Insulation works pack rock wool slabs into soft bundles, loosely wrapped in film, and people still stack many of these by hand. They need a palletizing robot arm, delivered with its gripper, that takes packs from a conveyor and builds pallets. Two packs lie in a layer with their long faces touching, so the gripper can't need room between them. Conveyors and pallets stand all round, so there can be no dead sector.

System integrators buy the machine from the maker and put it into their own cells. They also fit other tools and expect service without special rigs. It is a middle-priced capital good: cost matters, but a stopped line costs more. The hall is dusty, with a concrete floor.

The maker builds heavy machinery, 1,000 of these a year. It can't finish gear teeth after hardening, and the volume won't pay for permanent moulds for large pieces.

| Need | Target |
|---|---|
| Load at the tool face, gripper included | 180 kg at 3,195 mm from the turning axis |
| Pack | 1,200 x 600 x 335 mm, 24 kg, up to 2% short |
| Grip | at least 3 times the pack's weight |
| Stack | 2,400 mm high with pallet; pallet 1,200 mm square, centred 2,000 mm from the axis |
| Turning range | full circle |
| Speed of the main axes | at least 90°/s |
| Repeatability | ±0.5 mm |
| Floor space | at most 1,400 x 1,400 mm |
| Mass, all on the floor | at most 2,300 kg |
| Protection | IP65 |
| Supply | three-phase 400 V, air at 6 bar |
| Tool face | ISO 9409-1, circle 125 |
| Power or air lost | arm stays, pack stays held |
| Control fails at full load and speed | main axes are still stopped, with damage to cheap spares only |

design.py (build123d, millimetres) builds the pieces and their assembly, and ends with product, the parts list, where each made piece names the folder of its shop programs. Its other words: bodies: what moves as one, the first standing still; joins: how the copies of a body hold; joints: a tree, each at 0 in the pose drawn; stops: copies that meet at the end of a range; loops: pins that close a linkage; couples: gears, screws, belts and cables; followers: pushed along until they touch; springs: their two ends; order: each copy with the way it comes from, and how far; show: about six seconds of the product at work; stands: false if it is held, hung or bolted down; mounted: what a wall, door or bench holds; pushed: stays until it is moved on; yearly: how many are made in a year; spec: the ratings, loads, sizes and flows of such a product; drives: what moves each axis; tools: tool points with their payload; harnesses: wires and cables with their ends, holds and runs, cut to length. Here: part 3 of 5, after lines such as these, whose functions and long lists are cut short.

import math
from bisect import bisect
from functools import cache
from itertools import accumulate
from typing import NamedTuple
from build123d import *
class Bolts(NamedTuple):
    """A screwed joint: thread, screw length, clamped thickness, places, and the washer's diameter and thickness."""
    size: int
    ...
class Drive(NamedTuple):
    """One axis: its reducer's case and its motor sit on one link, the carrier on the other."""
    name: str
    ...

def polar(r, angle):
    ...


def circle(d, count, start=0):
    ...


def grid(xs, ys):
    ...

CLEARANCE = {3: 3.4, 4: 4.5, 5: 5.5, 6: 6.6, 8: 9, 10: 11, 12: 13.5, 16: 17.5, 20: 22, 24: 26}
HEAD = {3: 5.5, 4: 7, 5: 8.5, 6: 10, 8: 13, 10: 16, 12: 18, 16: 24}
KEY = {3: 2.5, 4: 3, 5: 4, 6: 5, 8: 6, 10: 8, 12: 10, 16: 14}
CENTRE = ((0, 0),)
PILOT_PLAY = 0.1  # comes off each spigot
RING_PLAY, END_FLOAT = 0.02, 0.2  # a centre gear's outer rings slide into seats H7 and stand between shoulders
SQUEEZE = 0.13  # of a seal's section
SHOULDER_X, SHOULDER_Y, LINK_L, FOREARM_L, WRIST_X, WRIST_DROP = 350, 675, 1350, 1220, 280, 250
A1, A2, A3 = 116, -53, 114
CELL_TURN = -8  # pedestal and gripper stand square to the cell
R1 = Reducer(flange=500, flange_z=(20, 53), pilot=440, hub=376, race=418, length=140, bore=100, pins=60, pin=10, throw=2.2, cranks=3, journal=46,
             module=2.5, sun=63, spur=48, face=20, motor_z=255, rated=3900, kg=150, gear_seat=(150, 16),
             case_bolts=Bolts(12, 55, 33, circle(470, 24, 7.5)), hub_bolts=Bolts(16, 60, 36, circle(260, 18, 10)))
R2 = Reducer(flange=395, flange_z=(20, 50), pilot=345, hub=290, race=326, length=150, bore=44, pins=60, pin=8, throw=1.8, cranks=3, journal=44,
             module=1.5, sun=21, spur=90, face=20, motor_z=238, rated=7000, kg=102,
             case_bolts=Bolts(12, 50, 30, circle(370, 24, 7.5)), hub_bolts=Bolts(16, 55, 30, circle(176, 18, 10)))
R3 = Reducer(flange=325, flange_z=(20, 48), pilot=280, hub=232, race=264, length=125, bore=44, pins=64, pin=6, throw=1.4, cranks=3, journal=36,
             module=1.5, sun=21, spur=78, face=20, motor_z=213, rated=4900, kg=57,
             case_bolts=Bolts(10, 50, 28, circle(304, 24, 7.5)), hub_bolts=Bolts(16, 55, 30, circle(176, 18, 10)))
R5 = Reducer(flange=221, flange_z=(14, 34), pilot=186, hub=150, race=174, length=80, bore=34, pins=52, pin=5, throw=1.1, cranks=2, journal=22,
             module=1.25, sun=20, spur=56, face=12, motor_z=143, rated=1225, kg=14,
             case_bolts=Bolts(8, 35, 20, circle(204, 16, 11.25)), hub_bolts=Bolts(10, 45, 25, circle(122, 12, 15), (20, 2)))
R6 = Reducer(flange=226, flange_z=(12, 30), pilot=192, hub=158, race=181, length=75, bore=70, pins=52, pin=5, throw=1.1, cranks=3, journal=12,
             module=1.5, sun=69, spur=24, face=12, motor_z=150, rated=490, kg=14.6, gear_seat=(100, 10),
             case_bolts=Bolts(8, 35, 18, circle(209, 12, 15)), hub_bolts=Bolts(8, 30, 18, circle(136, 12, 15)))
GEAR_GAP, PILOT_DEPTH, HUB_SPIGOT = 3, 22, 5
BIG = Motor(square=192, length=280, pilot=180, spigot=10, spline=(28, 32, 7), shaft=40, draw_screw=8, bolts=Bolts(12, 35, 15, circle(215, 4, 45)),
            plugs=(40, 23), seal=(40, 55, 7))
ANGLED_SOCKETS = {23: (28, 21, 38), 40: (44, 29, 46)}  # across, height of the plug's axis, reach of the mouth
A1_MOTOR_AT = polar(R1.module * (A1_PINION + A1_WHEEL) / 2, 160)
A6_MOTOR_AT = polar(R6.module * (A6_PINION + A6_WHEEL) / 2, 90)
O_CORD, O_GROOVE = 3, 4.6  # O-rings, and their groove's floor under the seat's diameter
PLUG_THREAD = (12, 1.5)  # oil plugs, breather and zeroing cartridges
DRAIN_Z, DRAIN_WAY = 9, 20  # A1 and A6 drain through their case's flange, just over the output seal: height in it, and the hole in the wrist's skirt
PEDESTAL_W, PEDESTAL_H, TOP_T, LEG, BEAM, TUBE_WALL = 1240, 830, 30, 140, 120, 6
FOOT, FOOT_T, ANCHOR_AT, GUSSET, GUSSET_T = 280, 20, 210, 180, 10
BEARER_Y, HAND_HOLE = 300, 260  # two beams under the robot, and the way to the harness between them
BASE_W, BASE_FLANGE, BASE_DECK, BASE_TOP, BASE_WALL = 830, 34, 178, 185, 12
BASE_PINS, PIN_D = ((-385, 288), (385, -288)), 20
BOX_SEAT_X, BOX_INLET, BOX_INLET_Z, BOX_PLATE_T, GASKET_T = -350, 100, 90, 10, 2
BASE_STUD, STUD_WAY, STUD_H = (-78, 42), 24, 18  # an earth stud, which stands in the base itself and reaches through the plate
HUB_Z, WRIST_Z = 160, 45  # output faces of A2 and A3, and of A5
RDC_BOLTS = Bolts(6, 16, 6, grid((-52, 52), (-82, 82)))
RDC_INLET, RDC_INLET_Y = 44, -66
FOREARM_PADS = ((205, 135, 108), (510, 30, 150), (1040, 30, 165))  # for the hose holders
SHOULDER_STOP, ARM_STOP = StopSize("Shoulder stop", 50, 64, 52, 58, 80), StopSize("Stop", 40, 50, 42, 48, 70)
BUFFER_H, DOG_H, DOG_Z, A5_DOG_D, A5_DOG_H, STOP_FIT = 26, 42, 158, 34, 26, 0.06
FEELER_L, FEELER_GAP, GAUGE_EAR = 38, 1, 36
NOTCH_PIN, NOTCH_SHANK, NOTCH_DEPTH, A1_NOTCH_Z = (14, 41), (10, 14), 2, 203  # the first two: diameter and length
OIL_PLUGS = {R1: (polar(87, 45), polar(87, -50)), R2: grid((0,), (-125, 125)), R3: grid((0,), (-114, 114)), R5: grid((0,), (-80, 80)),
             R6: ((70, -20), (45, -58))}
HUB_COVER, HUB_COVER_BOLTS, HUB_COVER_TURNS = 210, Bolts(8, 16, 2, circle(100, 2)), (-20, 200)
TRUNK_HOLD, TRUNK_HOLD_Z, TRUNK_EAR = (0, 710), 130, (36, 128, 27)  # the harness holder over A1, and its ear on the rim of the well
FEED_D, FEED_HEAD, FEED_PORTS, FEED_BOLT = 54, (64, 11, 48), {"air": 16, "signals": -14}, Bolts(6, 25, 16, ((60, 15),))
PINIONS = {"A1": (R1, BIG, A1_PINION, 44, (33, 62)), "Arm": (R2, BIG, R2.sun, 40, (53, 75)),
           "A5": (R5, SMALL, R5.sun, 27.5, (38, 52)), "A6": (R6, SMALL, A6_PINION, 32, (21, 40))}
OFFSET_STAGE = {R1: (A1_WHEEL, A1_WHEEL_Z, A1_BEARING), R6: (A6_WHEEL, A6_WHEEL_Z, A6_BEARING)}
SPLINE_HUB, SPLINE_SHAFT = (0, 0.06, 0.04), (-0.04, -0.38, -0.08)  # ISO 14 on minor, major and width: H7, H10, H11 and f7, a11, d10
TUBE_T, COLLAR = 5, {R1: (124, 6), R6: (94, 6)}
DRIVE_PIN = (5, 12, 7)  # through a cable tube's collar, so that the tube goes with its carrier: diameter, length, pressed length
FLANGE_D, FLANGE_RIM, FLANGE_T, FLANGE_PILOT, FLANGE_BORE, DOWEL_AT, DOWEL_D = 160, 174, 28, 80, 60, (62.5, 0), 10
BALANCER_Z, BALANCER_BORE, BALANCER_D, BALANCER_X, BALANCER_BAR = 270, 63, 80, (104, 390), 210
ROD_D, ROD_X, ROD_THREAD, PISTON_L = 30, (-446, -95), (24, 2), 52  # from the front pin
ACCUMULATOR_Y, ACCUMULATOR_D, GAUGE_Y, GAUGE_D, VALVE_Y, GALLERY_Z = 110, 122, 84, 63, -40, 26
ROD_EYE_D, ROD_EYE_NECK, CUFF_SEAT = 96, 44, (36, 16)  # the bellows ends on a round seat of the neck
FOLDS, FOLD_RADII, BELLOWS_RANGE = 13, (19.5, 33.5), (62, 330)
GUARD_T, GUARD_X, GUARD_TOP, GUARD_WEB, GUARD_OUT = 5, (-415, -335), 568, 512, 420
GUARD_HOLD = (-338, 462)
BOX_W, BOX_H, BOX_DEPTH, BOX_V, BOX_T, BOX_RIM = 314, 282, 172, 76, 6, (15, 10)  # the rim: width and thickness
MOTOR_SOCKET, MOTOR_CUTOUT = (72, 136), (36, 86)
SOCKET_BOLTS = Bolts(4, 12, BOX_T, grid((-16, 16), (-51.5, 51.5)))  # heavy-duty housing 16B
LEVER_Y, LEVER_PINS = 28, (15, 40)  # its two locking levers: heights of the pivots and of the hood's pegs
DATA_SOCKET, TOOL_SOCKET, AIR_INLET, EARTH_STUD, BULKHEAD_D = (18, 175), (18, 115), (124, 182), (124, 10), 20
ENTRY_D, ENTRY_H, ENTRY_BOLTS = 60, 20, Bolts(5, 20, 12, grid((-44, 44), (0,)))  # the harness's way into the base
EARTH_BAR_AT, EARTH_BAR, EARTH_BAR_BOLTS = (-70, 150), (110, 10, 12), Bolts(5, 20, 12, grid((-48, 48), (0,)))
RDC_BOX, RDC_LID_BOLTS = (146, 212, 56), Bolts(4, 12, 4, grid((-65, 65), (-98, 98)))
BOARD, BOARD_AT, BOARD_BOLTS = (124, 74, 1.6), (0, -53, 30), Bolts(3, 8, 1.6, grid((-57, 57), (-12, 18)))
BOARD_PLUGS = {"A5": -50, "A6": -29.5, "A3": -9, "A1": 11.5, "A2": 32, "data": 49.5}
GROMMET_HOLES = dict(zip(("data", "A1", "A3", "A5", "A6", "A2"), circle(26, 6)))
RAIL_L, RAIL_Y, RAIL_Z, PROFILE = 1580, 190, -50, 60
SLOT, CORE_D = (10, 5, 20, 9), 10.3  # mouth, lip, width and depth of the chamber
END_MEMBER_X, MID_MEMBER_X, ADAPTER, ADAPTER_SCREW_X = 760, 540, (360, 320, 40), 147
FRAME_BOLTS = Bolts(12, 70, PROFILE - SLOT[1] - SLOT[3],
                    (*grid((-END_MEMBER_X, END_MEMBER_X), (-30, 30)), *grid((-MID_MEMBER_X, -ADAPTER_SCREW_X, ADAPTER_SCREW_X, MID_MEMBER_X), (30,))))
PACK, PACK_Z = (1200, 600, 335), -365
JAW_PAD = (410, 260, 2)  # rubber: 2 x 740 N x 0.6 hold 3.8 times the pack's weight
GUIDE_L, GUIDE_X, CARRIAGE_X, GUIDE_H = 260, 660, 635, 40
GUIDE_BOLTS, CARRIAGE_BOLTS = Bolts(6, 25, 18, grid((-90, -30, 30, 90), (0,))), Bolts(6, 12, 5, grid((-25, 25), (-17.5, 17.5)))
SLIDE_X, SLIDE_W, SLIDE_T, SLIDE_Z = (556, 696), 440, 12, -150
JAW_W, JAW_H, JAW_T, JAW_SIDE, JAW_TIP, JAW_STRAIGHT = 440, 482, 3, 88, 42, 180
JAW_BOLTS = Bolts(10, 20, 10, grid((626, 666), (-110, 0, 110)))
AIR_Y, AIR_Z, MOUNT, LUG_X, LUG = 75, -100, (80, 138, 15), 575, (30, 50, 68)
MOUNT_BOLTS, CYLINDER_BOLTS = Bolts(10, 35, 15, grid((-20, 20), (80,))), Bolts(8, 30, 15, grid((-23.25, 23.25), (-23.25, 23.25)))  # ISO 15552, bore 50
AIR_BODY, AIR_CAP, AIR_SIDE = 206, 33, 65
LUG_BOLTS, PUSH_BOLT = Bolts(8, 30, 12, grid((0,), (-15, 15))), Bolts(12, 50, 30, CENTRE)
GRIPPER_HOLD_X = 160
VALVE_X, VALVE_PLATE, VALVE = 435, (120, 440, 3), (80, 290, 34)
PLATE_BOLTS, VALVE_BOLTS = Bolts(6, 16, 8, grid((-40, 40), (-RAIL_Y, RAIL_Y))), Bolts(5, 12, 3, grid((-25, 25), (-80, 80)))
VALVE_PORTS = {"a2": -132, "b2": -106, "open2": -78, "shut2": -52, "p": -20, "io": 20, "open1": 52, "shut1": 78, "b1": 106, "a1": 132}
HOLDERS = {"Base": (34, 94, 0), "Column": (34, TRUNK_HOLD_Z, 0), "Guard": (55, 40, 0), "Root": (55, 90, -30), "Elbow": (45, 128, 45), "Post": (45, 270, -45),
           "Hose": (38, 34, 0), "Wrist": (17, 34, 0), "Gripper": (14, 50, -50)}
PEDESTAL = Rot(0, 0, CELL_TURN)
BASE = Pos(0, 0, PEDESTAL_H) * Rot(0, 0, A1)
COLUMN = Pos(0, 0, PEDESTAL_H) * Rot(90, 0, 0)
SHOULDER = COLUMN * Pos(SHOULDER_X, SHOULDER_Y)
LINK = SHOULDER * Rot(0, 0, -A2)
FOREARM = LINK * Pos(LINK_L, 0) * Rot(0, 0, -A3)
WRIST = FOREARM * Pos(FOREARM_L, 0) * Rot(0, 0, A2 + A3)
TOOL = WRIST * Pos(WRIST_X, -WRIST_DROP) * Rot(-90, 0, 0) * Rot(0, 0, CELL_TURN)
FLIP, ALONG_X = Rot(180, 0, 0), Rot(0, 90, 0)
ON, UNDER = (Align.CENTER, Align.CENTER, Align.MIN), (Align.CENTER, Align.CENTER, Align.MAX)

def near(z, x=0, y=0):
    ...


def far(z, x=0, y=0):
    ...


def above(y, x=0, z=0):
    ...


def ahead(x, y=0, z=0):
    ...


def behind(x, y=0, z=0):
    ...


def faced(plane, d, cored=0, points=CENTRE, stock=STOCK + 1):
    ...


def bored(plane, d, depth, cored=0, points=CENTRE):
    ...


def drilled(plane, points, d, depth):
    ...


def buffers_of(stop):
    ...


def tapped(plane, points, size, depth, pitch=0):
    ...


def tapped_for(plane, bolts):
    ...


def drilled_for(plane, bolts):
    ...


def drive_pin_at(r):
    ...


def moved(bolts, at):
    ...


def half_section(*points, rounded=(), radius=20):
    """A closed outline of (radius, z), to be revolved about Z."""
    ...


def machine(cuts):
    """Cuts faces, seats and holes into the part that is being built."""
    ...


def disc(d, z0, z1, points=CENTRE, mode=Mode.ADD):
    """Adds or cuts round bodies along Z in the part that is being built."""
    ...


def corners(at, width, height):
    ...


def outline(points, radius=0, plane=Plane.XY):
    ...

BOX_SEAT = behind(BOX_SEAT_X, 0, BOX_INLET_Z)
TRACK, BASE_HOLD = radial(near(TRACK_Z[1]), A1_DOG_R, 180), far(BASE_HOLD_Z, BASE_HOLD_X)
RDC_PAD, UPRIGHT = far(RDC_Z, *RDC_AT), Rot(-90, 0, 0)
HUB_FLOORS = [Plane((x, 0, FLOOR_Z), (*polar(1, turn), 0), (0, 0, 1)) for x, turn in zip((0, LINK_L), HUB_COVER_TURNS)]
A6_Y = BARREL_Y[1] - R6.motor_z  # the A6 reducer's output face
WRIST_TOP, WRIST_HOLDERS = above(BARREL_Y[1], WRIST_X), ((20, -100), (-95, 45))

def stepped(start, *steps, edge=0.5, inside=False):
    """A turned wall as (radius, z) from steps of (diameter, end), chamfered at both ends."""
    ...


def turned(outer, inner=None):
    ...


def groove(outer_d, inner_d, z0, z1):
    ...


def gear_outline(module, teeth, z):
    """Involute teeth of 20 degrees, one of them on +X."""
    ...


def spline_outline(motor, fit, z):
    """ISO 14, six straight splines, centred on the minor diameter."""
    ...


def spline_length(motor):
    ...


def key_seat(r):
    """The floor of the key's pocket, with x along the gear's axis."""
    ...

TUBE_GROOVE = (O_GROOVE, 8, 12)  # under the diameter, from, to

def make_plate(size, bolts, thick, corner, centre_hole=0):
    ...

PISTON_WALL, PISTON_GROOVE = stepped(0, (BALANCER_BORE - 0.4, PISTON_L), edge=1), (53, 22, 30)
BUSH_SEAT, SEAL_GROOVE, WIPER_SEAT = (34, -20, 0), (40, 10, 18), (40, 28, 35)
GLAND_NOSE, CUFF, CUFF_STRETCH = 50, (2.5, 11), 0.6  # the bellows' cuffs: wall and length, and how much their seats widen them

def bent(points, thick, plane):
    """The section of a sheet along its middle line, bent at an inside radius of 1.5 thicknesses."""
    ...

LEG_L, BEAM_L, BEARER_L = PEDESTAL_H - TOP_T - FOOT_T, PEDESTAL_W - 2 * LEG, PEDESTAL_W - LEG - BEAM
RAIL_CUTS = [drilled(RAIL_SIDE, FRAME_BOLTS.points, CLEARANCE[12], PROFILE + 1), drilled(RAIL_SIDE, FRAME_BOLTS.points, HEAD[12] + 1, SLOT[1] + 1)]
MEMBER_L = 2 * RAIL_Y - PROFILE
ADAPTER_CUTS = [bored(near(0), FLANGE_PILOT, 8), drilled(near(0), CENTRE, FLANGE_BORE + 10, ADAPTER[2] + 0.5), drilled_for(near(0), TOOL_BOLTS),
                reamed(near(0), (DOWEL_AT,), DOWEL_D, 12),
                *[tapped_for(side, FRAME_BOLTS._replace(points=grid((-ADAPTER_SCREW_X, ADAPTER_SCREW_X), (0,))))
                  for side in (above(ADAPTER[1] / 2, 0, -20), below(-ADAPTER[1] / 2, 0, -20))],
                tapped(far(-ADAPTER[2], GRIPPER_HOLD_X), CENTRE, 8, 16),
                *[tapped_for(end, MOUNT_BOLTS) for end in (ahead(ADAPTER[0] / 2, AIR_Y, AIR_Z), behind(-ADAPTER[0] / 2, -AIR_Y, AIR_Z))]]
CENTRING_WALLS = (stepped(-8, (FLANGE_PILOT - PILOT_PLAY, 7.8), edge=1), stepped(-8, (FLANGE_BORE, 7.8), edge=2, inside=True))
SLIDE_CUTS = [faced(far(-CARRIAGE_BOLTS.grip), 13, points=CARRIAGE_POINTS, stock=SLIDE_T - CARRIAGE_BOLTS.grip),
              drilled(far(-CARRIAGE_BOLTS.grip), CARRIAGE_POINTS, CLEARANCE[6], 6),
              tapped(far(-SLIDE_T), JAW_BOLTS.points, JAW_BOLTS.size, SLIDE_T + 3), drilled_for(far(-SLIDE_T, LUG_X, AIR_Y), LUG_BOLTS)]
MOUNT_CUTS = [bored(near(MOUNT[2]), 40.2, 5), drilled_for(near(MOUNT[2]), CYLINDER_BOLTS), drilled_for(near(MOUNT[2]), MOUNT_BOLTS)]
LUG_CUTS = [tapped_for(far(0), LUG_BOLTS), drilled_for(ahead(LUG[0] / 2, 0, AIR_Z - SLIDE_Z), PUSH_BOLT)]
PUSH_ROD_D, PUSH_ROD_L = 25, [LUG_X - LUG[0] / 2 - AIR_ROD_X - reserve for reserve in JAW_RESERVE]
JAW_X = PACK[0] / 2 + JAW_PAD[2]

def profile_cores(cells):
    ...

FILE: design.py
def profile_section(cells):
    """Slotted aluminium profile, one or two cells high."""
    mouth, lip, width, depth = SLOT
    face, cores = PROFILE / 2, profile_cores(cells)
    side = [(face + 1, mouth / 2), (face - lip, mouth / 2), (face - lip, width / 2), (face - lip - depth, width / 2)]
    slots = [Pos(*core) * Rot(0, 0, turn) for core in cores for turn in (0, 180)] + [Pos(*cores[0]) * Rot(0, 0, -90), Pos(*cores[-1]) * Rot(0, 0, 90)]
    with BuildSketch() as sketch:
        RectangleRounded(PROFILE, PROFILE * cells, 3)
        with Locations(*slots):
            Polygon(*side, *[(x, -y) for x, y in reversed(side)], align=None, mode=Mode.SUBTRACT)
        with Locations(*cores):
            Circle(CORE_D / 2, mode=Mode.SUBTRACT)
        with GridLocations(PROFILE - 20, PROFILE * cells - 20, 2, 2):
            RectangleRounded(13, 13, 2, mode=Mode.SUBTRACT)
        if cells == 2:
            RectangleRounded(PROFILE - 7, 33, 2, mode=Mode.SUBTRACT)
    return sketch.sketch


def member_cuts(cells):
    return [tapped(end, profile_cores(cells), FRAME_BOLTS.size, 30) for end in (near(MEMBER_L / 2), far(-MEMBER_L / 2))]


@cache
def make_gripper_rail():
    with BuildPart() as rail:
        extrude(profile_section(2), RAIL_L / 2, both=True)
        machine(RAIL_CUTS)
    return rail.part


@cache
def make_cross_member(cells):
    with BuildPart() as member:
        extrude(profile_section(cells), MEMBER_L / 2, both=True)
        machine(member_cuts(cells))
    return member.part


def make_adapter_plate():
    with BuildPart() as plate:
        Box(*ADAPTER, align=UNDER)
        machine(ADAPTER_CUTS)
    return plate.part


def make_centring_ring():
    with BuildPart() as ring:
        revolve(turned(*CENTRING_WALLS), Axis.Z)
    return ring.part


def make_slide_plate():
    with BuildPart() as plate:
        with Locations((sum(SLIDE_X) / 2, 0)):
            Box(SLIDE_X[1] - SLIDE_X[0], SLIDE_W, SLIDE_T, align=UNDER)
        machine(SLIDE_CUTS)
    return plate.part


def make_cylinder_mount():
    with BuildPart() as mount:
        with Locations((0, -AIR_Z - MOUNT[1] / 2)):
            Box(*MOUNT, align=ON)
        machine(MOUNT_CUTS)
    return mount.part


def make_drive_lug():
    with BuildPart() as block:
        Box(*LUG, align=ON)
        machine(LUG_CUTS)
    return block.part


def push_rod_cuts(length):
    return [tapped(far(0), CENTRE, 16, 35, 1.5), tapped_for(near(length), PUSH_BOLT)]


def make_push_rod(length):
    with BuildPart() as rod:
        disc(PUSH_ROD_D, 0, length)
        machine(push_rod_cuts(length))
    return rod.part


def make_jaw_pad():
    return make_plate(JAW_PAD[:2], [], JAW_PAD[2], 15)

def make_jaw():
    """A channel whose face is x = 0 and whose sides taper toward the tip."""
    t, half = JAW_T, (JAW_W - JAW_T) / 2
    with BuildPart() as jaw:
        extrude(bent([(JAW_SIDE, -half), (t / 2, -half), (t / 2, half), (JAW_SIDE, half)], t, Plane.XY), JAW_H, dir=(0, 0, -1))
        extrude(outline([(JAW_SIDE, -JAW_STRAIGHT), (JAW_TIP, -JAW_H), (JAW_SIDE, -JAW_H)], 0, Plane.XZ), JAW_W, both=True, mode=Mode.SUBTRACT)
    return jaw.part


def make_jaw_head():
    x0, x1, half = JAW_X + JAW_T, JAW_X + JAW_SIDE, JAW_W / 2 - JAW_T - 0.3
    with BuildPart() as head:
        extrude(outline([(x0, -half), (x1, -half), (x1, half), (x0, half)], 6), JAW_BOLTS.grip)
        disc(CLEARANCE[JAW_BOLTS.size], 0, JAW_BOLTS.grip, JAW_BOLTS.points, Mode.SUBTRACT)
    return head.part


def make_valve_plate():
    return make_plate(VALVE_PLATE[:2], [PLATE_BOLTS, VALVE_BOLTS], VALVE_PLATE[2], 6)


# ---------------------------------------------------------------- bought: cycloidal reducers
def ring(bore, outside, z0, z1):
    with BuildPart() as part:
        disc(outside, z0, z1)
        disc(bore, z0, z1, mode=Mode.SUBTRACT)
    return part.part


def disc_room(r):
    """From and to along the axis, and the width of a main bearing."""
    return round(0.4 * r.length), round(0.72 * r.length), round(0.14 * r.length)


def crank_circle(r):
    return r.module * (r.sun + r.spur)


def pin_circle(r):
    return (r.hub + r.race) / 2


def eccentric_d(r):
    return r.journal + 2 * r.throw + 1


def drain_port(r):
    return above(r.flange / 2 - 1, 0, r.flange_z[0] + DRAIN_Z)


def drain_cuts(r):
    port = drain_port(r)
    return [faced(port, 20), tapped(port, CENTRE, PLUG_THREAD[0], 13, PLUG_THREAD[1]), drilled(port, CENTRE, 8, (r.flange - r.race) / 2)] * bool(r.gear_seat)


def make_reducer_case(r):
    (z0, z1, wide), (f0, f1), pilot = disc_room(r), r.flange_z, r.pilot - PILOT_PLAY
    with BuildPart() as case:
        revolve(turned(stepped(8, (pilot, f0), (r.flange, f1), (pilot, r.length), edge=1),
                       stepped(8, (r.race, z0), (pin_circle(r), z1), (r.race, r.length), inside=True)), Axis.Z)
        groove(pilot, r.pilot - O_GROOVE, f1 + 5, f1 + 9)
        disc(r.pin, z0 + 0.5, z1 - 0.5, circle(pin_circle(r), r.pins))
        disc(CLEARANCE[r.case_bolts.size], f0, f1, r.case_bolts.points, Mode.SUBTRACT)
        machine(drain_cuts(r))
    return case.part


def make_reducer_carrier(r):
    z0, z1, wide = disc_room(r)
    with BuildPart() as carrier:
        revolve(turned(stepped(0, (r.hub - PILOT_PLAY, 8), (r.hub, z0))), Axis.Z)
        disc(r.journal, z0, z1, circle(crank_circle(r), r.cranks, 180 / r.cranks))  # posts through the discs
        disc(r.hub, z1, r.length)
        disc(r.journal + 0.06, z0 - wide, r.length, circle(crank_circle(r), r.cranks), Mode.SUBTRACT)
        disc(r.bore + 0.04, 0 if r.gear_seat else 10, r.length, mode=Mode.SUBTRACT)
        if r.gear_seat:
            Cone(r.bore / 2 + 2, r.bore / 2, 3, align=ON, mode=Mode.SUBTRACT)  # lead-in for the cable tube's O-ring
            machine([bored(near(r.length), r.gear_seat[0] + RING_PLAY, r.gear_seat[1])])
            disc(r.gear_seat[0] - 8, r.length - r.gear_seat[1] - 2, r.length, mode=Mode.SUBTRACT)
        machine([tapped_for(far(0), r.hub_bolts)])
    return carrier.part


@cache
def make_crankshaft(r):
    """Two opposed eccentrics, with their needle rollers, and the spur gear."""
    z0, z1, wide = disc_room(r)
    with BuildPart() as crank:
        disc(r.journal, z0 - wide + 0.1, r.length + GEAR_GAP)
        disc(eccentric_d(r), z0 + 0.1, (z0 + z1) / 2, ((r.throw, 0),))
        disc(eccentric_d(r), (z0 + z1) / 2, z1 - 0.1, ((-r.throw, 0),))
        extrude(gear_outline(r.module, r.spur, r.length + GEAR_GAP), r.face, dir=(0, 0, 1))
    return crank.part


@cache
def make_cycloid_disc(r):
    (z0, z1, _), n, radius, roller = disc_room(r), r.pins, pin_circle(r) / 2, r.pin / 2 + 0.1

    def flank(t):
        lean = math.atan2(math.sin((1 - n) * t), radius / (r.throw * n) - math.cos((1 - n) * t))
        return (radius * math.cos(t) - roller * math.cos(t + lean) - r.throw * math.cos(n * t),
                radius * math.sin(t) - roller * math.sin(t + lean) - r.throw * math.sin(n * t))

    lobe = (0, 0.03, 0.07, 0.13, 0.22, 0.35, 0.5, 0.65, 0.78, 0.87, 0.93, 0.97, 1)
    rim = Wire([Edge.make_spline([Vector(flank(2 * math.pi * (k + u) / (n - 1))) for u in lobe]) for k in range(n - 1)])
    with BuildPart() as part:
        extrude(Face(rim), (z1 - z0) / 2 - 0.6, dir=(0, 0, 1))
        disc(eccentric_d(r) + 0.06, 0, z1, circle(crank_circle(r), 2 * r.cranks), Mode.SUBTRACT)
        disc(r.bore + 2 * r.throw + 2, 0, z1, mode=Mode.SUBTRACT)
    return part.part


@cache
def make_main_bearing(r):
    with BuildPart() as bearing:
        add(ring(r.hub + 0.06, r.race, 0, disc_room(r)[2]))
        for z in (0, disc_room(r)[2] - 2):
            add(ring(pin_circle(r) - 3, pin_circle(r) + 3, z, z + 2), mode=Mode.SUBTRACT)
    return bearing.part


@cache
def make_lip_seal(bore, outside, width):
    r, h = bore / 2, (outside - bore) / 2
    shape = [(0.9, 0), (1, 0.1), (1, 1), (0.75, 1), (0.72, 0.3), (0.36, 0.3), (0.36, 0.92), (0.22, 0.92), (-SQUEEZE, 0.72), (0.2, 0.28), (0.22, 0)]
    with BuildPart() as seal:
        revolve(half_section(*[(r + a * h, b * width) for a, b in shape]), Axis.Z)
    return seal.part


@cache
def make_o_ring(seat):
    with BuildPart() as part:
        Torus((seat - O_GROOVE + O_CORD) / 2, O_CORD / 2)
    return part.part


def make_piston_seal():
    floor, z0, z1 = PISTON_GROOVE
    outside = BALANCER_BORE + SQUEEZE * (BALANCER_BORE - floor)
    with BuildPart() as seal:
        revolve(turned(stepped(0, (outside, z1 - z0), edge=2.5), stepped(0, (floor, z1 - z0), edge=2.4, inside=True)), Axis.Z)
    return seal.part


def make_rod_seal():
    """A U-cup whose lips, at z = 0, face the oil."""
    r, w = ROD_D / 2, (SEAL_GROOVE[0] - ROD_D) / 2
    half = [(0.3, 0), (0.12, 0), (-SQUEEZE / 2, 1.3), (0.05, 4.2), (0.05, 7)]
    with BuildPart() as seal:
        revolve(half_section((r + w / 2, 3), *[(r + a * w, z) for a, z in half], *[(r + w - a * w, z) for a, z in reversed(half)]), Axis.Z)
    return seal.part


def make_output_seal(r):
    return make_lip_seal(r.hub, r.race, round(r.length / 10))


@cache
def make_ring(bore, outside, width):
    return ring(bore, outside, 0, width)


@cache
def make_dowel(d, length):
    with BuildPart() as dowel:
        revolve(turned(stepped(0, (d, length), edge=d / 10)), Axis.Z)
    return dowel.part


def bearing_ring(bore, outside, width, inner):
    pitch, ball = (bore + outside) / 2, (outside - bore) / 7
    small, large = (bore, pitch - 0.06) if inner else (pitch, outside)
    with BuildPart() as part:
        revolve(turned(stepped(0, (large, width), edge=1), stepped(0, (small, width), edge=1, inside=True)), Axis.Z)
        with Locations((0, 0, width / 2)):
            Torus(pitch / 2, ball - 0.03 * inner, mode=Mode.ADD if inner else Mode.SUBTRACT)
    return part.part


@cache
def make_inner_ring(bore, outside, width):
    return bearing_ring(bore, outside, width, inner=True)


@cache
def make_outer_ring(bore, outside, width):
    return bearing_ring(bore, outside, width, inner=False)


# ---------------------------------------------------------------- bought: servo motors
def motor_sizes(m):
    """Stator diameter, journal, bearing outside and width; then where the stator's room begins and ends, and where the brake ends."""
    return (164, 40, 80, 18, 22, 170, 236) if m is BIG else (104, 25, 52, 15, 18, 134, 184)


def motor_core(m):
    """The rotor's diameter, and the room for the winding at each end of the laminations"""
    return (92, 22) if m is BIG else (66, 12)


def motor_sockets(m):
    return [ahead(m.square / 2, -m.square / 7, m.length - 78), ahead(m.square / 2, 18, m.length - 34)]


def socket_cuts(m):
    return [tapped(plane, CENTRE, BULKHEAD_D, 8, 1.5) for plane in motor_sockets(m)]


@cache
def make_motor_housing(m):
    room, journal, bearing, wide, z0, z1, _ = motor_sizes(m)
    notch = m.square / 2 - m.bolts.points[0][0] + HEAD[m.bolts.size] / 2 + 3
    with BuildPart() as housing:
        with BuildSketch() as plan:
            Rectangle(m.square, m.square)
            chamfer(plan.vertices(), m.square / 12)
        extrude(amount=m.length - 14)
        chamfer(housing.edges().group_by(Axis.Z)[-1], 3)
        with BuildSketch(near(m.bolts.grip)):  # ways for the flange screws
            with GridLocations(m.square, m.square, 2, 2):
                RectangleRounded(2 * notch, 2 * notch, 9)
        extrude(amount=m.length, mode=Mode.SUBTRACT)
        with BuildSketch(near(z0 + 12), near(z1 - 20)):  # seams of the end shields
            Rectangle(m.square + 2, m.square + 2)
            Rectangle(m.square - 2, m.square - 2, mode=Mode.SUBTRACT)
        extrude(amount=1.5, mode=Mode.SUBTRACT)
        revolve(turned(stepped(m.length - 15, (0.45 * m.square, m.length - 10), (0.2 * m.square, m.length), edge=1)), Axis.Z)
        disc(HEAD[5], m.length - 15, m.length - 10, circle(0.72 * m.square, 4, 45))  # screws of the end cover
        with BuildSketch(near(m.length - 10)), PolarLocations(0.36 * m.square, 4, 45):
            RegularPolygon(KEY[5] / 2, 6, major_radius=False)
        extrude(amount=-3, mode=Mode.SUBTRACT)
        revolve(turned(stepped(-m.spigot, (m.pilot - PILOT_PLAY, 1))), Axis.Z)
        groove(m.pilot, m.pilot - O_GROOVE, -6, -2)
        for d, start, end in ((journal + 1, -m.spigot, z1), (bearing, z0 - wide, z1 + wide), (room, z0, z1), (room, z1 + wide, m.length - 20)):
            disc(d, start, end, mode=Mode.SUBTRACT)
        machine([bored(far(-m.spigot), *m.seal[1:]), drilled_for(near(m.bolts.grip), m.bolts), *socket_cuts(m)])
    return housing.part


def rotor_cuts(m):
    return [tapped(far(-m.shaft), CENTRE, m.draw_screw, 22)]


@cache
def make_motor_rotor(m):
    (_, journal, _, _, z0, z1, _), (d, head) = motor_sizes(m), motor_core(m)
    with BuildPart() as rotor:
        revolve(turned(stepped(-m.spigot - 2, (journal - 0.06, z0 + 0.1), (journal + 8, z0 + head), (d, z1 - head), (journal + 8, z1 - 0.1),
                               (journal - 0.06, m.length - 23))), Axis.Z)
        extrude(spline_outline(m, SPLINE_SHAFT, -m.shaft), spline_length(m))
        machine(rotor_cuts(m))
    return rotor.part


@cache
def make_motor_stator(m):
    (room, _, _, _, z0, z1, _), (d, head) = motor_sizes(m), motor_core(m)
    with BuildPart() as stator:
        revolve(turned(stepped(z0 + 3, (room - 10, z0 + head), (room, z1 - head), (room - 10, z1 - 3), edge=4),
                       stepped(z0 + 3, (d + 8, z0 + head), (d + 2, z1 - head), (d + 8, z1 - 3), edge=4, inside=True)),
                Axis.Z)
    return stator.part


@cache
def make_motor_bearing(m):
    _, journal, bearing, wide, *_ = motor_sizes(m)
    return ring(journal, bearing, 0, wide)


@cache
def make_motor_brake(m):
    room, journal, _, wide, _, z1, end = motor_sizes(m)
    with BuildPart() as brake:
        add(ring(journal + 0.2, room - 16, z1 + wide, end))
        groove(room - 16, room - 30, end - 11, end - 5)  # the friction disc
    return brake.part


@cache
def make_motor_resolver(m):
    _, journal, bearing, *_, end = motor_sizes(m)
    return ring(journal + 0.6, bearing, end, m.length - 22)


def socket_mouth(plug):
    _, height, reach = ANGLED_SOCKETS[plug]
    return Pos(reach, 0, height) * ALONG_X


@cache
def make_angled_socket(plug):
    across, height, reach = ANGLED_SOCKETS[plug]
    with BuildPart() as socket:
        disc(BULKHEAD_D, -7, 0)
        Box(across, across, 5, align=ON)
        disc(across - 4, 5, height + across / 2 - 1)
        with Locations(socket_mouth(plug)):
            Cylinder(across / 2, reach + across / 2 - 2, align=UNDER)
            Cylinder(plug / 2, 1, align=UNDER, mode=Mode.SUBTRACT)
    return socket.part


FEED_END = -R6.motor_z - FLANGE_T - ADAPTER[2]  # from the wrist's top: its lower ports stand under the gripper's adapter


def make_feed_stator():
    """The head with the upper ports, and the foot that keeps it from turning."""
    (d, z0, z1), (at,) = FEED_HEAD, FEED_BOLT.points
    with BuildPart() as stator:
        revolve(turned(stepped(z0, (d, z1), edge=2)), Axis.Z)
        with BuildSketch(near(FEED_BOLT.grip - 3)):
            SlotCenterPoint(Vector(at) / 2, at, 20)
        extrude(amount=3)
        disc(14, 0, FEED_BOLT.grip, FEED_BOLT.points)
        disc(16, z1, z1 + 10, grid(FEED_PORTS.values(), (0,)))
        disc(FEED_D - 13.94, 0, z1 - 6, mode=Mode.SUBTRACT)
        machine([drilled_for(near(FEED_BOLT.grip), FEED_BOLT)])
    return stator.part


def make_feed_rotor():
    bore = R6.bore - 2 * TUBE_T
    with BuildPart() as rotor:
        revolve(turned(stepped(FEED_END, (FEED_D, -14), (bore + 0.06, 6), (R6.bore - 2, 10), (FEED_D - 14, FEED_HEAD[2] - 6.1), edge=1)), Axis.Z)
        disc(16, FEED_END - 10, FEED_END, grid((0,), [-y for y in FEED_PORTS.values()]))
    return rotor.part


# ---------------------------------------------------------------- bought: fasteners and fittings
def hexagon(across, z0, z1, mode=Mode.ADD):
    with BuildSketch(near(z0)) as sketch:
        RegularPolygon(across / 2, 6, major_radius=False)
    extrude(sketch.sketch, z1 - z0, mode=mode)


@cache
def make_cap_screw(size, length):
    with BuildPart() as screw:
        revolve(turned(stepped(-length, (size, 0), (HEAD[size], size), edge=size / 12)), Axis.Z)
        hexagon(KEY[size], 0.45 * size, size, Mode.SUBTRACT)
    return screw.part


@cache
def make_hex_bolt(size, length, across, head):
    with BuildPart() as bolt:
        disc(size, -length, 0)
        hexagon(across, 0, head)
    return bolt.part


@cache
def make_nut(size, across, height):
    with BuildPart() as nut:
        hexagon(across, 0, height)
        disc(size, 0, height, mode=Mode.SUBTRACT)
    return nut.part


@cache
def make_oil_plug():
    with BuildPart() as plug:
        revolve(turned(stepped(-11, (PLUG_THREAD[0], 0), (17, 4))), Axis.Z)
        hexagon(6, -3, 4, Mode.SUBTRACT)
    return plug.part


@cache
def make_fitting(thread, stud, across, neck, height):
    """A cartridge, valve or nipple with a threaded stud and a hexagon."""
    with BuildPart() as fitting:
        revolve(turned(stepped(-stud, (thread, 0), (neck, height))), Axis.Z)
        hexagon(across, 0, height / 3)
    return fitting.part


@cache
def make_cartridge():
    """Its feeler is drawn back until the gauge pushes it out."""
    with BuildPart() as cartridge:
        add(make_fitting(PLUG_THREAD[0], 10, 17, 15, 18))
        revolve(turned(stepped(-FEELER_L, (4, 5 - FEELER_L), (8, 0), edge=1.5)), Axis.Z)
    return cartridge.part


def clamp_of(kind):
    """The ring of a holder, with z along the hose."""
    bore, reach, slope = HOLDERS[kind]
    return Pos(-polar(bore / 2 + 5, slope)[1], 0, reach) * Rot(0, 90 - slope, 0)


@cache
def make_holder(kind):
    bore = HOLDERS[kind][0]
    with BuildPart() as holder:
        disc(8, -13, 0)
        hexagon(17, 0, (clamp_of(kind) * Pos(bore / 2 + 2, 0)).position.Z)
        with Locations(clamp_of(kind)):
            Cylinder(bore / 2 + 5, 20)
            with Locations((0, bore / 2 + 8)):
                Box(12, 14, 16)  # the catch
            Cylinder(bore / 2, 60, mode=Mode.SUBTRACT)
    return holder.part


@cache
def make_accumulator():
    with BuildPart() as flask:
        disc(ACCUMULATOR_D, 16, 136)
        fillet(flask.edges().filter_by(GeomType.CIRCLE), 46)
        revolve(turned(stepped(73, (ACCUMULATOR_D + 3, 79), edge=1.4)), Axis.Z)  # the weld between its halves
        disc(18, -12, 0)
        hexagon(32, 0, 20)
        disc(22, 130, 160)
    return flask.part


def make_gauge_case():
    with BuildPart() as case:
        revolve(turned(stepped(-10, (PLUG_THREAD[0], 30), (GAUGE_D, 58), edge=1)), Axis.Z)
        hexagon(17, 0, 30)
        disc(GAUGE_D - 5, 54, 58, mode=Mode.SUBTRACT)
    return case.part


def make_gauge_dial():
    with BuildPart() as dial:
        disc(GAUGE_D - 5, 54, 56)
        with Locations((0, 0, 56)):
            with PolarLocations(GAUGE_D / 2 - 8, 11, -45, 297):
                Box(6, 1, 0.8, mode=Mode.SUBTRACT)
            Box(2, 24, 2, align=(Align.CENTER, Align.MIN, Align.CENTER))
    return dial.part


def make_bellows(length):
    """The rear cuff and the folds. The front cuff, which goes with the rod, is a piece of its own"""
    (t, cuff), ends = CUFF, ((GLAND_NOSE - CUFF_STRETCH) / 2, CUFF_SEAT[0] / 2 + 0.5)
    wall = [(FOLD_RADII[k % 2], cuff + 1 + (length - cuff - 1) * k / (2 * FOLDS)) for k in range(1, 2 * FOLDS)]
    wall = [(ends[0], 0), (ends[0], cuff + 1), *wall, (ends[1], length)]
    with BuildPart() as bellows:
        revolve(turned([(r + t, z) for r, z in wall], wall), Axis.Z)
    return bellows.part


def make_bellows_cuff():
    return ring(CUFF_SEAT[0] - CUFF_STRETCH, CUFF_SEAT[0] - CUFF_STRETCH + 2 * CUFF[0], 0, CUFF[1])


def make_cuff_clamp(seat):
    """A worm-drive band, drawn into the cuff."""
    bore = seat - CUFF_STRETCH + 2 * CUFF[0] * (1 - SQUEEZE)
    with BuildPart() as clamp:
        disc(bore + 1.6, 1, CUFF[1] - 1)
        with Locations(above(-10, -bore / 2 - 4, CUFF[1] / 2)):
            Cylinder(4.4, 20, align=ON)
        disc(bore, 0, CUFF[1], mode=Mode.SUBTRACT)
    return clamp.part


@cache
def make_bulkhead(outside, bore, mouth):
    with BuildPart() as bulkhead:
        revolve(turned(stepped(-16, (BULKHEAD_D, 0), (outside, 26))), Axis.Z)
        hexagon(27, 0, 6)
        disc(bore, -16, -4, mode=Mode.SUBTRACT)
        disc(mouth, 25, 26, mode=Mode.SUBTRACT)
    return bulkhead.part


def make_cable_entry():
    """Two halves with a slit rubber insert, which close round the harness, grip it and seal it."""
    with BuildPart() as entry:
        with BuildSketch():
            RectangleRounded(106, ENTRY_D + 14, 20)
        extrude(amount=ENTRY_BOLTS.grip)
        disc(ENTRY_D - 0.6, ENTRY_BOLTS.grip - ENTRY_H, 0)
        disc(HOLDERS["Column"][0], -ENTRY_H, ENTRY_H, mode=Mode.SUBTRACT)
        machine([drilled_for(near(ENTRY_BOLTS.grip), ENTRY_BOLTS)])
    return entry.part


def make_earth_bar():
    with BuildPart() as bar:
        Box(*EARTH_BAR, align=ON)
        disc(6, 0, EARTH_BAR[2] + 4, grid(range(-36, 37, 9), (0,)))  # its nine clamping screws
        machine([drilled_for(near(EARTH_BAR[2]), EARTH_BAR_BOLTS)])
    return bar.part


def make_earth_stud():
    with BuildPart() as stud:
        revolve(turned(stepped(-13, (8, STUD_H + 14))), Axis.Z)
        hexagon(17, 0, STUD_H)
    return stud.part


def lever_pins(z):
    with Locations(*[Pos(0, y, z) * ALONG_X for y in (-LEVER_Y, LEVER_Y)]):
        Cylinder(2.5, 58)


def make_motor_inlet():
    with BuildPart() as inlet:
        Box(44, 116, 10, align=ON)
        Box(44, 94, 28, align=ON)
        Box(MOTOR_CUTOUT[0] - 1, MOTOR_CUTOUT[1] - 1, BOX_T, align=UNDER)  # the contact modules
        fillet(inlet.edges().filter_by(Axis.Z), 4)
        lever_pins(LEVER_PINS[0])
        machine([tapped(far(0), SOCKET_BOLTS.points, 4, 9)])
    return inlet.part


def make_inlet_seal():
    with BuildPart() as seal:
        with BuildSketch(near(28)):
            RectangleRounded(43, 93, 4)
            RectangleRounded(*MOTOR_CUTOUT, 2, mode=Mode.SUBTRACT)
        extrude(amount=2.5)
    return seal.part


@cache
def make_locking_lever():
    """A steel bow round the hood's end. Its cheeks turn on the housing's pivots and hook over the hood's pegs."""
    low, high = LEVER_PINS
    with BuildPart() as lever:
        extrude(bent([(-26.5, LEVER_Y - 9), (-26.5, 60), (26.5, 60), (26.5, LEVER_Y - 9)], 1.5, near(low - 6)), high - low + 12, dir=(0, 0, 1))
        with BuildSketch(Plane.YZ):
            Polygon((LEVER_Y + 8, 0), (70, 0), (70, high - 8), (LEVER_Y + 20, high - 8), align=None)
            with Locations(*[(LEVER_Y - 10, z) for z in LEVER_PINS]):
                SlotCenterToCenter(20, 5)
        extrude(amount=30, both=True, mode=Mode.SUBTRACT)
    return lever.part


HOOD_GLAND = Pos(0, -30, 72) * Rot(45, 0, 0) * Pos(0, 0, 56)


def make_motor_hood():
    with BuildPart() as hood:
        with Locations((0, 0, 20)):
            Box(50, 100, 76, align=ON)
        fillet(hood.edges(), 3)
        with Locations(HOOD_GLAND):
            Cylinder(20, 56, align=UNDER)
        lever_pins(LEVER_PINS[1])
        with BuildSketch(near(20)):
            RectangleRounded(44, 94, 4)
        extrude(amount=10, mode=Mode.SUBTRACT)
    return hood.part


RDC_BOX_CUTS = [tapped_for(near(RDC_BOX[2]), RDC_LID_BOLTS), tapped_for(near(BOARD_AT[2], *BOARD_AT[:2]), BOARD_BOLTS),
                drilled_for(near(RDC_BOLTS.grip), RDC_BOLTS)]


def make_converter_box():
    with BuildPart() as box:
        with BuildSketch():
            RectangleRounded(*RDC_BOX[:2], 8)
        extrude(amount=RDC_BOX[2])
        with BuildSketch(near(RDC_BOLTS.grip)):
            Rectangle(RDC_BOX[0] - 7, RDC_BOX[1] - 7)
            with Locations(*RDC_LID_BOLTS.points):
                RectangleRounded(12, 12, 3, mode=Mode.SUBTRACT)
        extrude(amount=RDC_BOX[2], mode=Mode.SUBTRACT)
        disc(7, RDC_BOLTS.grip, BOARD_AT[2], moved(BOARD_BOLTS, BOARD_AT).points)
        disc(RDC_INLET, 0, RDC_BOLTS.grip, ((0, -RDC_INLET_Y),), Mode.SUBTRACT)
        machine(RDC_BOX_CUTS)
    return box.part


def make_cable_grommet():
    with BuildPart() as grommet:
        revolve(turned(stepped(-2, (RDC_INLET + 3, 0), (RDC_INLET + 0.6, RDC_BOLTS.grip), (RDC_INLET + 8, RDC_BOLTS.grip + 2))), Axis.Z)
        disc(5.4, -2, RDC_BOLTS.grip + 2, GROMMET_HOLES.values(), Mode.SUBTRACT)
    return grommet.part


def make_converter_lid():
    return make_plate(RDC_BOX[:2], [RDC_LID_BOLTS], RDC_LID_BOLTS.grip, 8)


def make_converter_board():
    with BuildPart() as board:
        Box(*BOARD, align=ON)
        disc(3.2, 0, BOARD[2], BOARD_BOLTS.points, Mode.SUBTRACT)
        pegs = [x + side * 3.85 for name, x in BOARD_PLUGS.items() for side in ((0,) if name == "data" else (-1, 1))]  # Molex Micro-Fit 43045
        disc(3, 0, BOARD[2], grid(pegs, (BOARD[1] / 2 - 4.68,)), Mode.SUBTRACT)
    return board.part


# ---------------------------------------------------------------- bought: the gripper's units
def guide_section(play):
    side = [(11.5 + play, -play), (11.5 + play, 10), (8.3 + play, 13), (8.3 + play, 15), (11.5 + play, 17.5), (11.5 + play, 22 + play)]
    return outline(side + [(-y, z) for y, z in reversed(side)], 0, Plane.YZ)


@cache
def make_guide_rail():
    with BuildPart() as rail:
        extrude(guide_section(0), GUIDE_L / 2, both=True)
        with Locations(*[(x, y, 22) for x, y in GUIDE_BOLTS.points]):
            CounterBoreHole(3.5, 5.5, 9)
    return rail.part


CARRIAGE_CUTS = [tapped(near(GUIDE_H), CARRIAGE_BOLTS.points, 6, 9)]


@cache
def make_guide_carriage():
    with BuildPart() as carriage:
        with Locations((0, 0, 5.5)):
            Box(78.6, 48, GUIDE_H - 5.5, align=ON)
            Box(104.6, 46, GUIDE_H - 7, align=ON)
        extrude(guide_section(0.05), 60, both=True, mode=Mode.SUBTRACT)
        machine(CARRIAGE_CUTS)
    return carriage.part


@cache
def make_slot_nut(length, points):
    with BuildPart() as nut:
        Box(length, SLOT[2] - 0.6, 8, align=UNDER)
        disc(6, -8, 0, points, Mode.SUBTRACT)
    return nut.part


AIR_PORTS = [ahead(AIR_SIDE / 2, 0, z) for z in (-AIR_CAP / 2, AIR_CAP / 2 - AIR_BODY)]
AIR_CUTS = [tapped(far(-AIR_BODY), CYLINDER_BOLTS.points, 8, 17), *[tapped(port, CENTRE, 13.16, 10, 1.337) for port in AIR_PORTS]]  # G1/4


@cache
def make_air_cylinder():
    with BuildPart() as body:
        with BuildSketch(near(-AIR_CAP), near(-AIR_BODY)):
            RectangleRounded(AIR_SIDE, AIR_SIDE, 6)
        extrude(amount=AIR_CAP)
        with BuildSketch(near(-AIR_CAP)):
            RectangleRounded(AIR_SIDE - 3, AIR_SIDE - 3, 8)
            with PolarLocations(AIR_SIDE / 2 - 1.5, 4):
                Rectangle(8, 5, mode=Mode.SUBTRACT)  # sensor slots
            with PolarLocations(AIR_SIDE / 2 - 4.2, 4):
                Rectangle(2.6, 7, mode=Mode.SUBTRACT)
        extrude(amount=2 * AIR_CAP - AIR_BODY)
        disc(40, -AIR_BODY - 4, 27)
        disc(50, AIR_CAP - AIR_BODY, -AIR_CAP, mode=Mode.SUBTRACT)
        disc(20.1, -AIR_CAP, 27, mode=Mode.SUBTRACT)
        machine(AIR_CUTS)
    return body.part


@cache
def make_air_piston():
    with BuildPart() as rod:
        revolve(turned(stepped(AIR_CAP - AIR_BODY + 0.1, (49.9, -AIR_CAP - 100.1), (20, 37), (16, 69), edge=1)), Axis.Z)
    return rod.part


ELBOW_MOUTH = Pos(24, 0, 19) * ALONG_X


@cache
def make_air_elbow():
    with BuildPart() as elbow:
        add(make_fitting(13.16, 8, 17, 15, 28))
        with Locations(ELBOW_MOUTH):
            Cylinder(6.5, 24, align=UNDER)
            Cylinder(3.1, 10, align=UNDER, mode=Mode.SUBTRACT)
    return elbow.part


SENSOR_THREAD = tapped(ahead(9, 0, 8), CENTRE, 2.5, 9, 0.45)


@cache
def make_sensor_screw():
    """Bears on the slot's floor, and lifts the switch against the lips."""
    with BuildPart() as grub:
        revolve(turned(stepped(-8, (SENSOR_THREAD.d, 0), edge=0.3)), Axis.Z)
        with BuildSketch():
            RegularPolygon(0.65, 6, major_radius=False)
        extrude(amount=-2, mode=Mode.SUBTRACT)
    return grub.part


@cache
def make_jaw_sensor():
    with BuildPart() as sensor:
        for size in ((9, 5), (2.6, 7)):
            Box(*size, 28, align=(Align.MIN, Align.CENTER, Align.CENTER))
        machine([SENSOR_THREAD])
    return sensor.part


def make_valve_terminal():
    with BuildPart() as valve:
        Box(*VALVE, align=ON)
        chamfer(valve.edges().group_by(Axis.Z)[-1], 3)
        with Locations((0, 0, VALVE[2])), GridLocations(1, 26, 1, 2):
            Box(70, 22, 14, align=ON)  # the two valves
        with Locations(*[behind(-VALVE[0] / 2, y, VALVE[2] / 2) for y in VALVE_PORTS.values()]):
            Cylinder(8, 10, align=ON)
        machine([tapped_for(far(0), VALVE_BOLTS)])
    return valve.part


def make_pack():
    with BuildPart() as pack:
        Box(*PACK, align=UNDER)
        fillet(pack.edges(), 16)
    return pack.part


# ---------------------------------------------------------------- where each copy goes, in the order of the work
PLACES, BODIES, JOINS = {}, {"ground": []}, []
UP, DOWN, FORE, AFT = (0, 0, 1), (0, 0, -1), (1, 0, 0), (-1, 0, 0)
WORLD = Location()


def point(frame, *at):
    return [round(v, 3) + 0 for v in (frame * Pos(*at or (0, 0, 0))).position]


def heading(frame, way=UP):
    return [round(v, 6) + 0 for v in ((frame * Pos(*way)).position - frame.position).normalized()]


def copies(name, body, *places):
    names = [f"{name}-{len(PLACES.setdefault(name, [])) + k + 1}" for k in range(len(places))]
    PLACES[name] += places
    BODIES.setdefault(body, []).extend(names)
    return names


def put(names, frame, travel, way=UP):
    return {"put": names, "from": heading(frame, way), "travel": travel} if travel else {"put": names}


def fit(name, body, frame, travel=0, way=UP, points=CENTRE, **joins):
    """One step: copies on a pattern, which come along a way of their frame and are joined to what is there."""
    names = copies(name, body, *[frame * Pos(*at) for at in points])
    JOINS.extend([copy, other, kind] for kind, other in joins.items() for copy in names)
    return put(names, frame, travel, way)


def screw(body, face, bolts):
    """Screws of class 10.9 into a tapped face. These and all studs and rod ends go in with threadlocker."""
    return fit(f"Screw M{bolts.size}x{bolts.length}", body, face * Pos(0, 0, bolts.grip), bolts.length + 2, points=bolts.points)


def around(step, frame, travel, lead=0):
    """The same step, reached by a first move along a frame's Z."""
    return {"put": step["put"], "path": [[v * (step["travel"] + lead) for v in step["from"]], [v * travel for v in heading(frame)]]}


def aside(name, steps, frame, travel, way=UP, **more):
    return [{"group": name, "steps": steps}, {**put([f"@{name}"], frame, travel, way), **more}]


def o_ring(body, frame, seat, z, way=UP):
    return fit(f"O-ring {seat}", body, frame * Pos(0, 0, z), 6, way)


DRIVES = [Drive("A1", R1, "A1", Pos(0, 0, PEDESTAL_H + BASE_TOP), -A1, 1, "column", "ground", 105, (-90, 0), A1_MOTOR_AT),
          Drive("A2", R2, "Arm", SHOULDER * Pos(0, 0, HUB_Z) * FLIP, -A2, -1, "column", "link arm", 107, (180, -90)),
          Drive("A3", R3, "Arm", FOREARM * Pos(0, 0, HUB_Z) * FLIP, A3, 1, "forearm", "link arm", 114, (0, -90)),
          Drive("A5", R5, "A5", WRIST * Pos(0, 0, WRIST_Z) * FLIP, -A2 - A3, 1, "wrist", "forearm", 170, (90, 180)),
          Drive("A6", R6, "A6", WRIST * above(A6_Y, WRIST_X).location, -CELL_TURN, -1, "wrist", "tool", 240, (180, 180), A6_MOTOR_AT)]
HOUSINGS = {"ground": "Base-1", "column": "Rotating column-1", "link arm": "Link arm-1", "forearm": "Forearm-1", "wrist": "Wrist housing-1"}


def carrier(d):
    return d.case * Rot(0, 0, -d.turned)


def cranks(d):
    return [carrier(d) * Pos(*at) * Rot(0, 0, d.reducer.pins * d.turned) for at in circle(crank_circle(d.reducer), d.reducer.cranks)]


def motor(d):
    return d.case * Pos(*d.motor_at, d.reducer.motor_z) * Rot(0, 0, d.sockets[0])


def motor_size(d):
    return "Arm" if PINIONS[d.pinion][1] is BIG else "Wrist"


def sockets(d):
    return [motor(d) * plane.location * Rot(0, 0, d.sockets[1]) for plane in motor_sockets(PINIONS[d.pinion][1])]


def meshing(teeth, angle, bearing, other):
    """The angle of a gear that lies on this bearing from a wheel and meshes with it."""
    return bearing + 180 + (180 - teeth * (angle - bearing)) / other


def sun_angle(d):
    return meshing(d.reducer.spur, d.reducer.pins * d.turned, 180, d.reducer.sun) - d.turned

def fit_gearing(d):
    r, a, (z0, z1, wide), steps = d.reducer, d.name, disc_room(d.reducer), []
    if r.gear_seat:
        gear, width = f"{a} centre gear", r.gear_seat[1]
        rings = [copies(f"{a} gear bearing outer ring", body, d.case * Pos(0, 0, z)) + copies(f"{a} gear bearing inner ring", gear,
                                                                                              d.case * Pos(0, 0, z))
                 for body, z in ((d.housing, OFFSET_STAGE[r][1][1] + 4), (d.output, r.length - width))]
        JOINS.extend([pair[1], f"{gear}-1", "press"] for pair in rings)
        shaft = d.case * Rot(0, 0, sun_angle(d))
        steps += aside(gear, [fit(gear, gear, shaft), fit("Wheel key", gear, shaft * key_seat(r).location, 8),
                              fit(f"{a} wheel", gear, shaft, 50, press=f"{gear}-1"), put(rings[0], d.case, 20), put(rings[1], d.case, 20, DOWN)],
                       d.case, r.motor_z, DOWN)
    orbit = Vector(polar(r.throw, r.pins * d.turned))
    unit = [*copies(f"{a} reducer case", d.housing, d.case), *copies(f"{a} reducer carrier", d.output, carrier(d)),
            *copies(f"{a} main bearing", d.housing, d.case * Pos(0, 0, z0 - wide), d.case * Pos(0, 0, z1)),
            *copies(f"{a} output seal", d.housing, d.case * Pos(0, 0, 9)),
            *copies(f"{a} cycloid disc", f"{a} disc 1", carrier(d) * Pos(orbit) * Pos(0, 0, z0 + 0.1)),
            *copies(f"{a} cycloid disc", f"{a} disc 2", carrier(d) * Pos(-orbit) * Pos(0, 0, (z0 + z1) / 2 + 0.5) * Rot(0, 0, 180))]
    for k, place in enumerate(cranks(d), 1):
        unit += copies(f"{a} crankshaft", f"{a} crank {k}", place)
    steps += [*aside(f"{a} reducer", [{"put": unit}, o_ring(d.housing, d.case, r.pilot, r.flange_z[1] + 7)], d.case, r.length, DOWN),
              screw(d.housing, d.case * far(r.flange_z[1]).location, r.case_bolts)]
    if r.gear_seat:
        steps += [*aside(f"{a} tube", [fit(f"{a} cable tube", d.output, carrier(d)), o_ring(d.output, d.case, r.bore, TUBE_GROOVE[1] + 2)], d.case,
                         r.motor_z + 10, DOWN),
                  fit(f"{a} tube seal", d.housing, d.case * Pos(0, 0, r.motor_z) * FLIP, 22, DOWN, press=HOUSINGS[d.housing]),
                  fit("Oil plug", d.housing, d.case * drain_port(r).location, 30)]
    return steps + [fit("Oil plug", d.housing, d.case * Pos(0, 0, r.motor_z), 15, points=OIL_PLUGS[r])]


def fit_motor(d):
    r, m, teeth, _, (_, reach) = PINIONS[d.pinion]
    size, frame, rotor, (_, _, _, wide, z0, z1, _) = motor_size(d), motor(d), f"{d.name} rotor", motor_sizes(m)
    angle = meshing(OFFSET_STAGE[r][0], sun_angle(d), math.degrees(math.atan2(*reversed(d.motor_at))), teeth) if r.gear_seat else sun_angle(d)
    shaft = frame * Rot(0, 0, angle - d.sockets[0])
    pinion, draw = shaft * Pos(0, 0, -m.spigot - 2) * FLIP, Bolts(m.draw_screw, 5 * round((reach - spline_length(m) + 2 * m.draw_screw) / 5), reach,
                                                                  CENTRE)
    unit = [name for part in ("housing", "stator", "brake", "resolver") for name in copies(f"{size} motor {part}", d.housing, frame)]
    unit += [*copies(f"{size} motor bearing", d.housing, frame * Pos(0, 0, z0 - wide), frame * Pos(0, 0, z1)),
             *copies(f"{size} motor seal", d.housing, frame * Pos(0, 0, m.seal[2] - m.spigot) * FLIP), *copies(f"{size} motor rotor", rotor, shaft)]
    unit += [name for plug, place in zip(m.plugs, sockets(d)) for name in copies(f"{size} motor socket M{plug}", d.housing, place)]
    steps = [{"put": unit}, o_ring(d.housing, frame, m.pilot, -4, DOWN),
             fit(f"{d.pinion} pinion", rotor, pinion, m.shaft), screw(rotor, pinion, draw)]
    return [*aside(f"{d.name} motor", steps, frame, reach + 20), screw(d.housing, frame, m.bolts)]


def hub_screws(d):
    bolts = d.reducer.hub_bolts
    return screw(d.output, carrier(d) * FLIP * Pos(0, 0, bolts.washer[1]), bolts)


def fit_buffers(body, seat, points, size=ARM_STOP):
    return [fit(f"{size.name} buffer", body, seat, 5, points=points),
            fit(f"{size.name} pin", body, seat, size.depth + BUFFER_H + 2, points=points, press=HOUSINGS[body])]


def fit_stops(d, stop):
    return fit_buffers(d.housing, d.case * far(d.reducer.flange_z[1]).location, buffers_of(stop), stop.size)


def fit_dog(body, frame, seat, dog):
    return fit(dog.name, body, frame * seat.location, dog.depth + 6, press=HOUSINGS[body])


def fit_drive_pin(body, face, r, into):
    return fit("Drive pin", body, face * Pos(*drive_pin_at(r), -COLLAR[r][1] - DRIVE_PIN[2]), 25, press=into)


def fit_cartridge(body, frame, seat):
    return fit("Zeroing cartridge", body, frame * seat.location, FEELER_L + 4)


def fit_notch_pin(body, frame, seat):
    return fit("Notch pin", body, frame * seat.location, NOTCH_SHANK[1] + 2, press=HOUSINGS[body])


HOLDS = {"base": ("Base", "ground", BASE * BASE_HOLD.location),
         "column": ("Column", "column", COLUMN * far(TRUNK_HOLD_Z, *TRUNK_HOLD).location * Rot(0, 0, -90)),
         "guard": ("Guard", "column", COLUMN * far(GUARD_OUT, *GUARD_HOLD).location * Rot(0, 0, -20)),
         **{kind.lower(): (kind, "link arm", LINK * floor.location * Pos(*HUB_COVER_BOLTS.points[0], HUB_COVER_BOLTS.grip) * Rot(0, 0, turn))
            for kind, floor, turn in zip(("Root", "Elbow"), HUB_FLOORS, (8, 130))},
         **{name: (kind, "forearm", FOREARM * Pos(*at) * Rot(0, 0, turn))
            for name, kind, at, turn in zip(("post", "middle", "knuckle"), ("Post", "Hose", "Hose"), FOREARM_PADS, (0, -8, 0))},
         **{name: (kind, "wrist", WRIST * WRIST_TOP.location * Pos(*at, 3) * Rot(0, 0, turn))
            for name, kind, at, turn in zip(("wrist", "motors"), ("Hose", "Wrist"), WRIST_HOLDERS, (90, 105))},
         "gripper": ("Gripper", "tool", TOOL * far(-ADAPTER[2], GRIPPER_HOLD_X).location)}


def fit_holder(name):
    kind, body, frame = HOLDS[name]
    step = fit(f"{kind} holder", body, frame, 15)
    return around(step, WORLD, 400, 15) if name == "column" else step


def build_pedestal():
    edge, middle, under = PEDESTAL_W / 2, (PEDESTAL_W - LEG) / 2, PEDESTAL_H - TOP_T
    sides = [PEDESTAL * Rot(0, 0, 90 * k) for k in range(4)]
    feet = copies("Foot plate", "ground", *[side * Pos(-edge, -edge) for side in sides])
    legs = copies("Pedestal leg", "ground", *[side * Pos(-middle, -middle, FOOT_T + LEG_L / 2) for side in sides])
    low, high = (copies("Pedestal beam", "ground", *[side * Pos(0, -middle, z) * ALONG_X for side in sides])
                 for z in (FOOT_T + 10 + BEAM / 2, under - BEAM / 2))
    bearers = copies("Pedestal bearer", "ground", *[PEDESTAL * Pos(0, y, under - BEAM / 2) * ALONG_X for y in (-BEARER_Y, BEARER_Y)])
    gussets = copies("Gusset", "ground", *[side * Pos(0, -middle) * Rot(0, 0, turn) * Pos(LEG - edge, -GUSSET_T / 2, under - BEAM) * Rot(-90, 0, 0)
                                           for side in sides for turn in (0, 180)])
    for k in range(4):
        ends = (legs[k], legs[(k + 1) % 4])
        JOINS.extend([a, b, "weld"] for a, b in [(legs[k], feet[k]), *grid((low[k], high[k]), ends), *zip(gussets[2 * k:], ends),
                                                 *grid(gussets[2 * k:2 * k + 2], (high[k],))])
    JOINS.extend([a, b, "weld"] for a, b in [*grid(bearers, high[1::2]), *grid(["Top plate-1"], legs + high + bearers)])
    line = math.degrees(math.atan2(*reversed(BASE_PINS[1])))
    return [{"put": feet}, put(legs, WORLD, 50), put(low, WORLD, LEG_L), put(gussets, WORLD, 2 * GUSSET), put(high, WORLD, BEAM + 10),
            put(bearers, WORLD, BEAM + 10),
            fit("Top plate", "ground", PEDESTAL * Pos(0, 0, under), 50),
            around(fit("Floor anchor", "ground", PEDESTAL * Pos(0, 0, FOOT_T), 200, points=corners((0, 0), *[PEDESTAL_W - 2 * ANCHOR_AT] * 2)),
                   PEDESTAL * ALONG_X, PEDESTAL_W),
            *[fit(name, "ground", BASE * Pos(*at) * Rot(0, 0, line), 30, press="Top plate-1")
              for name, at in zip(("Round locating pin", "Flatted locating pin"), BASE_PINS)]]


BOX, RDC = BASE * BOX_SEAT.offset(GASKET_T).location, COLUMN * RDC_PAD.location
PANEL, ENTRY, GROMMET = BOX * Pos(0, 0, BOX_DEPTH), BOX * Pos(0, 0, BOX_PLATE_T), RDC * Pos(0, -RDC_INLET_Y)
STUD = BASE * BOX_SEAT.location * Pos(*BASE_STUD, STUD_H)
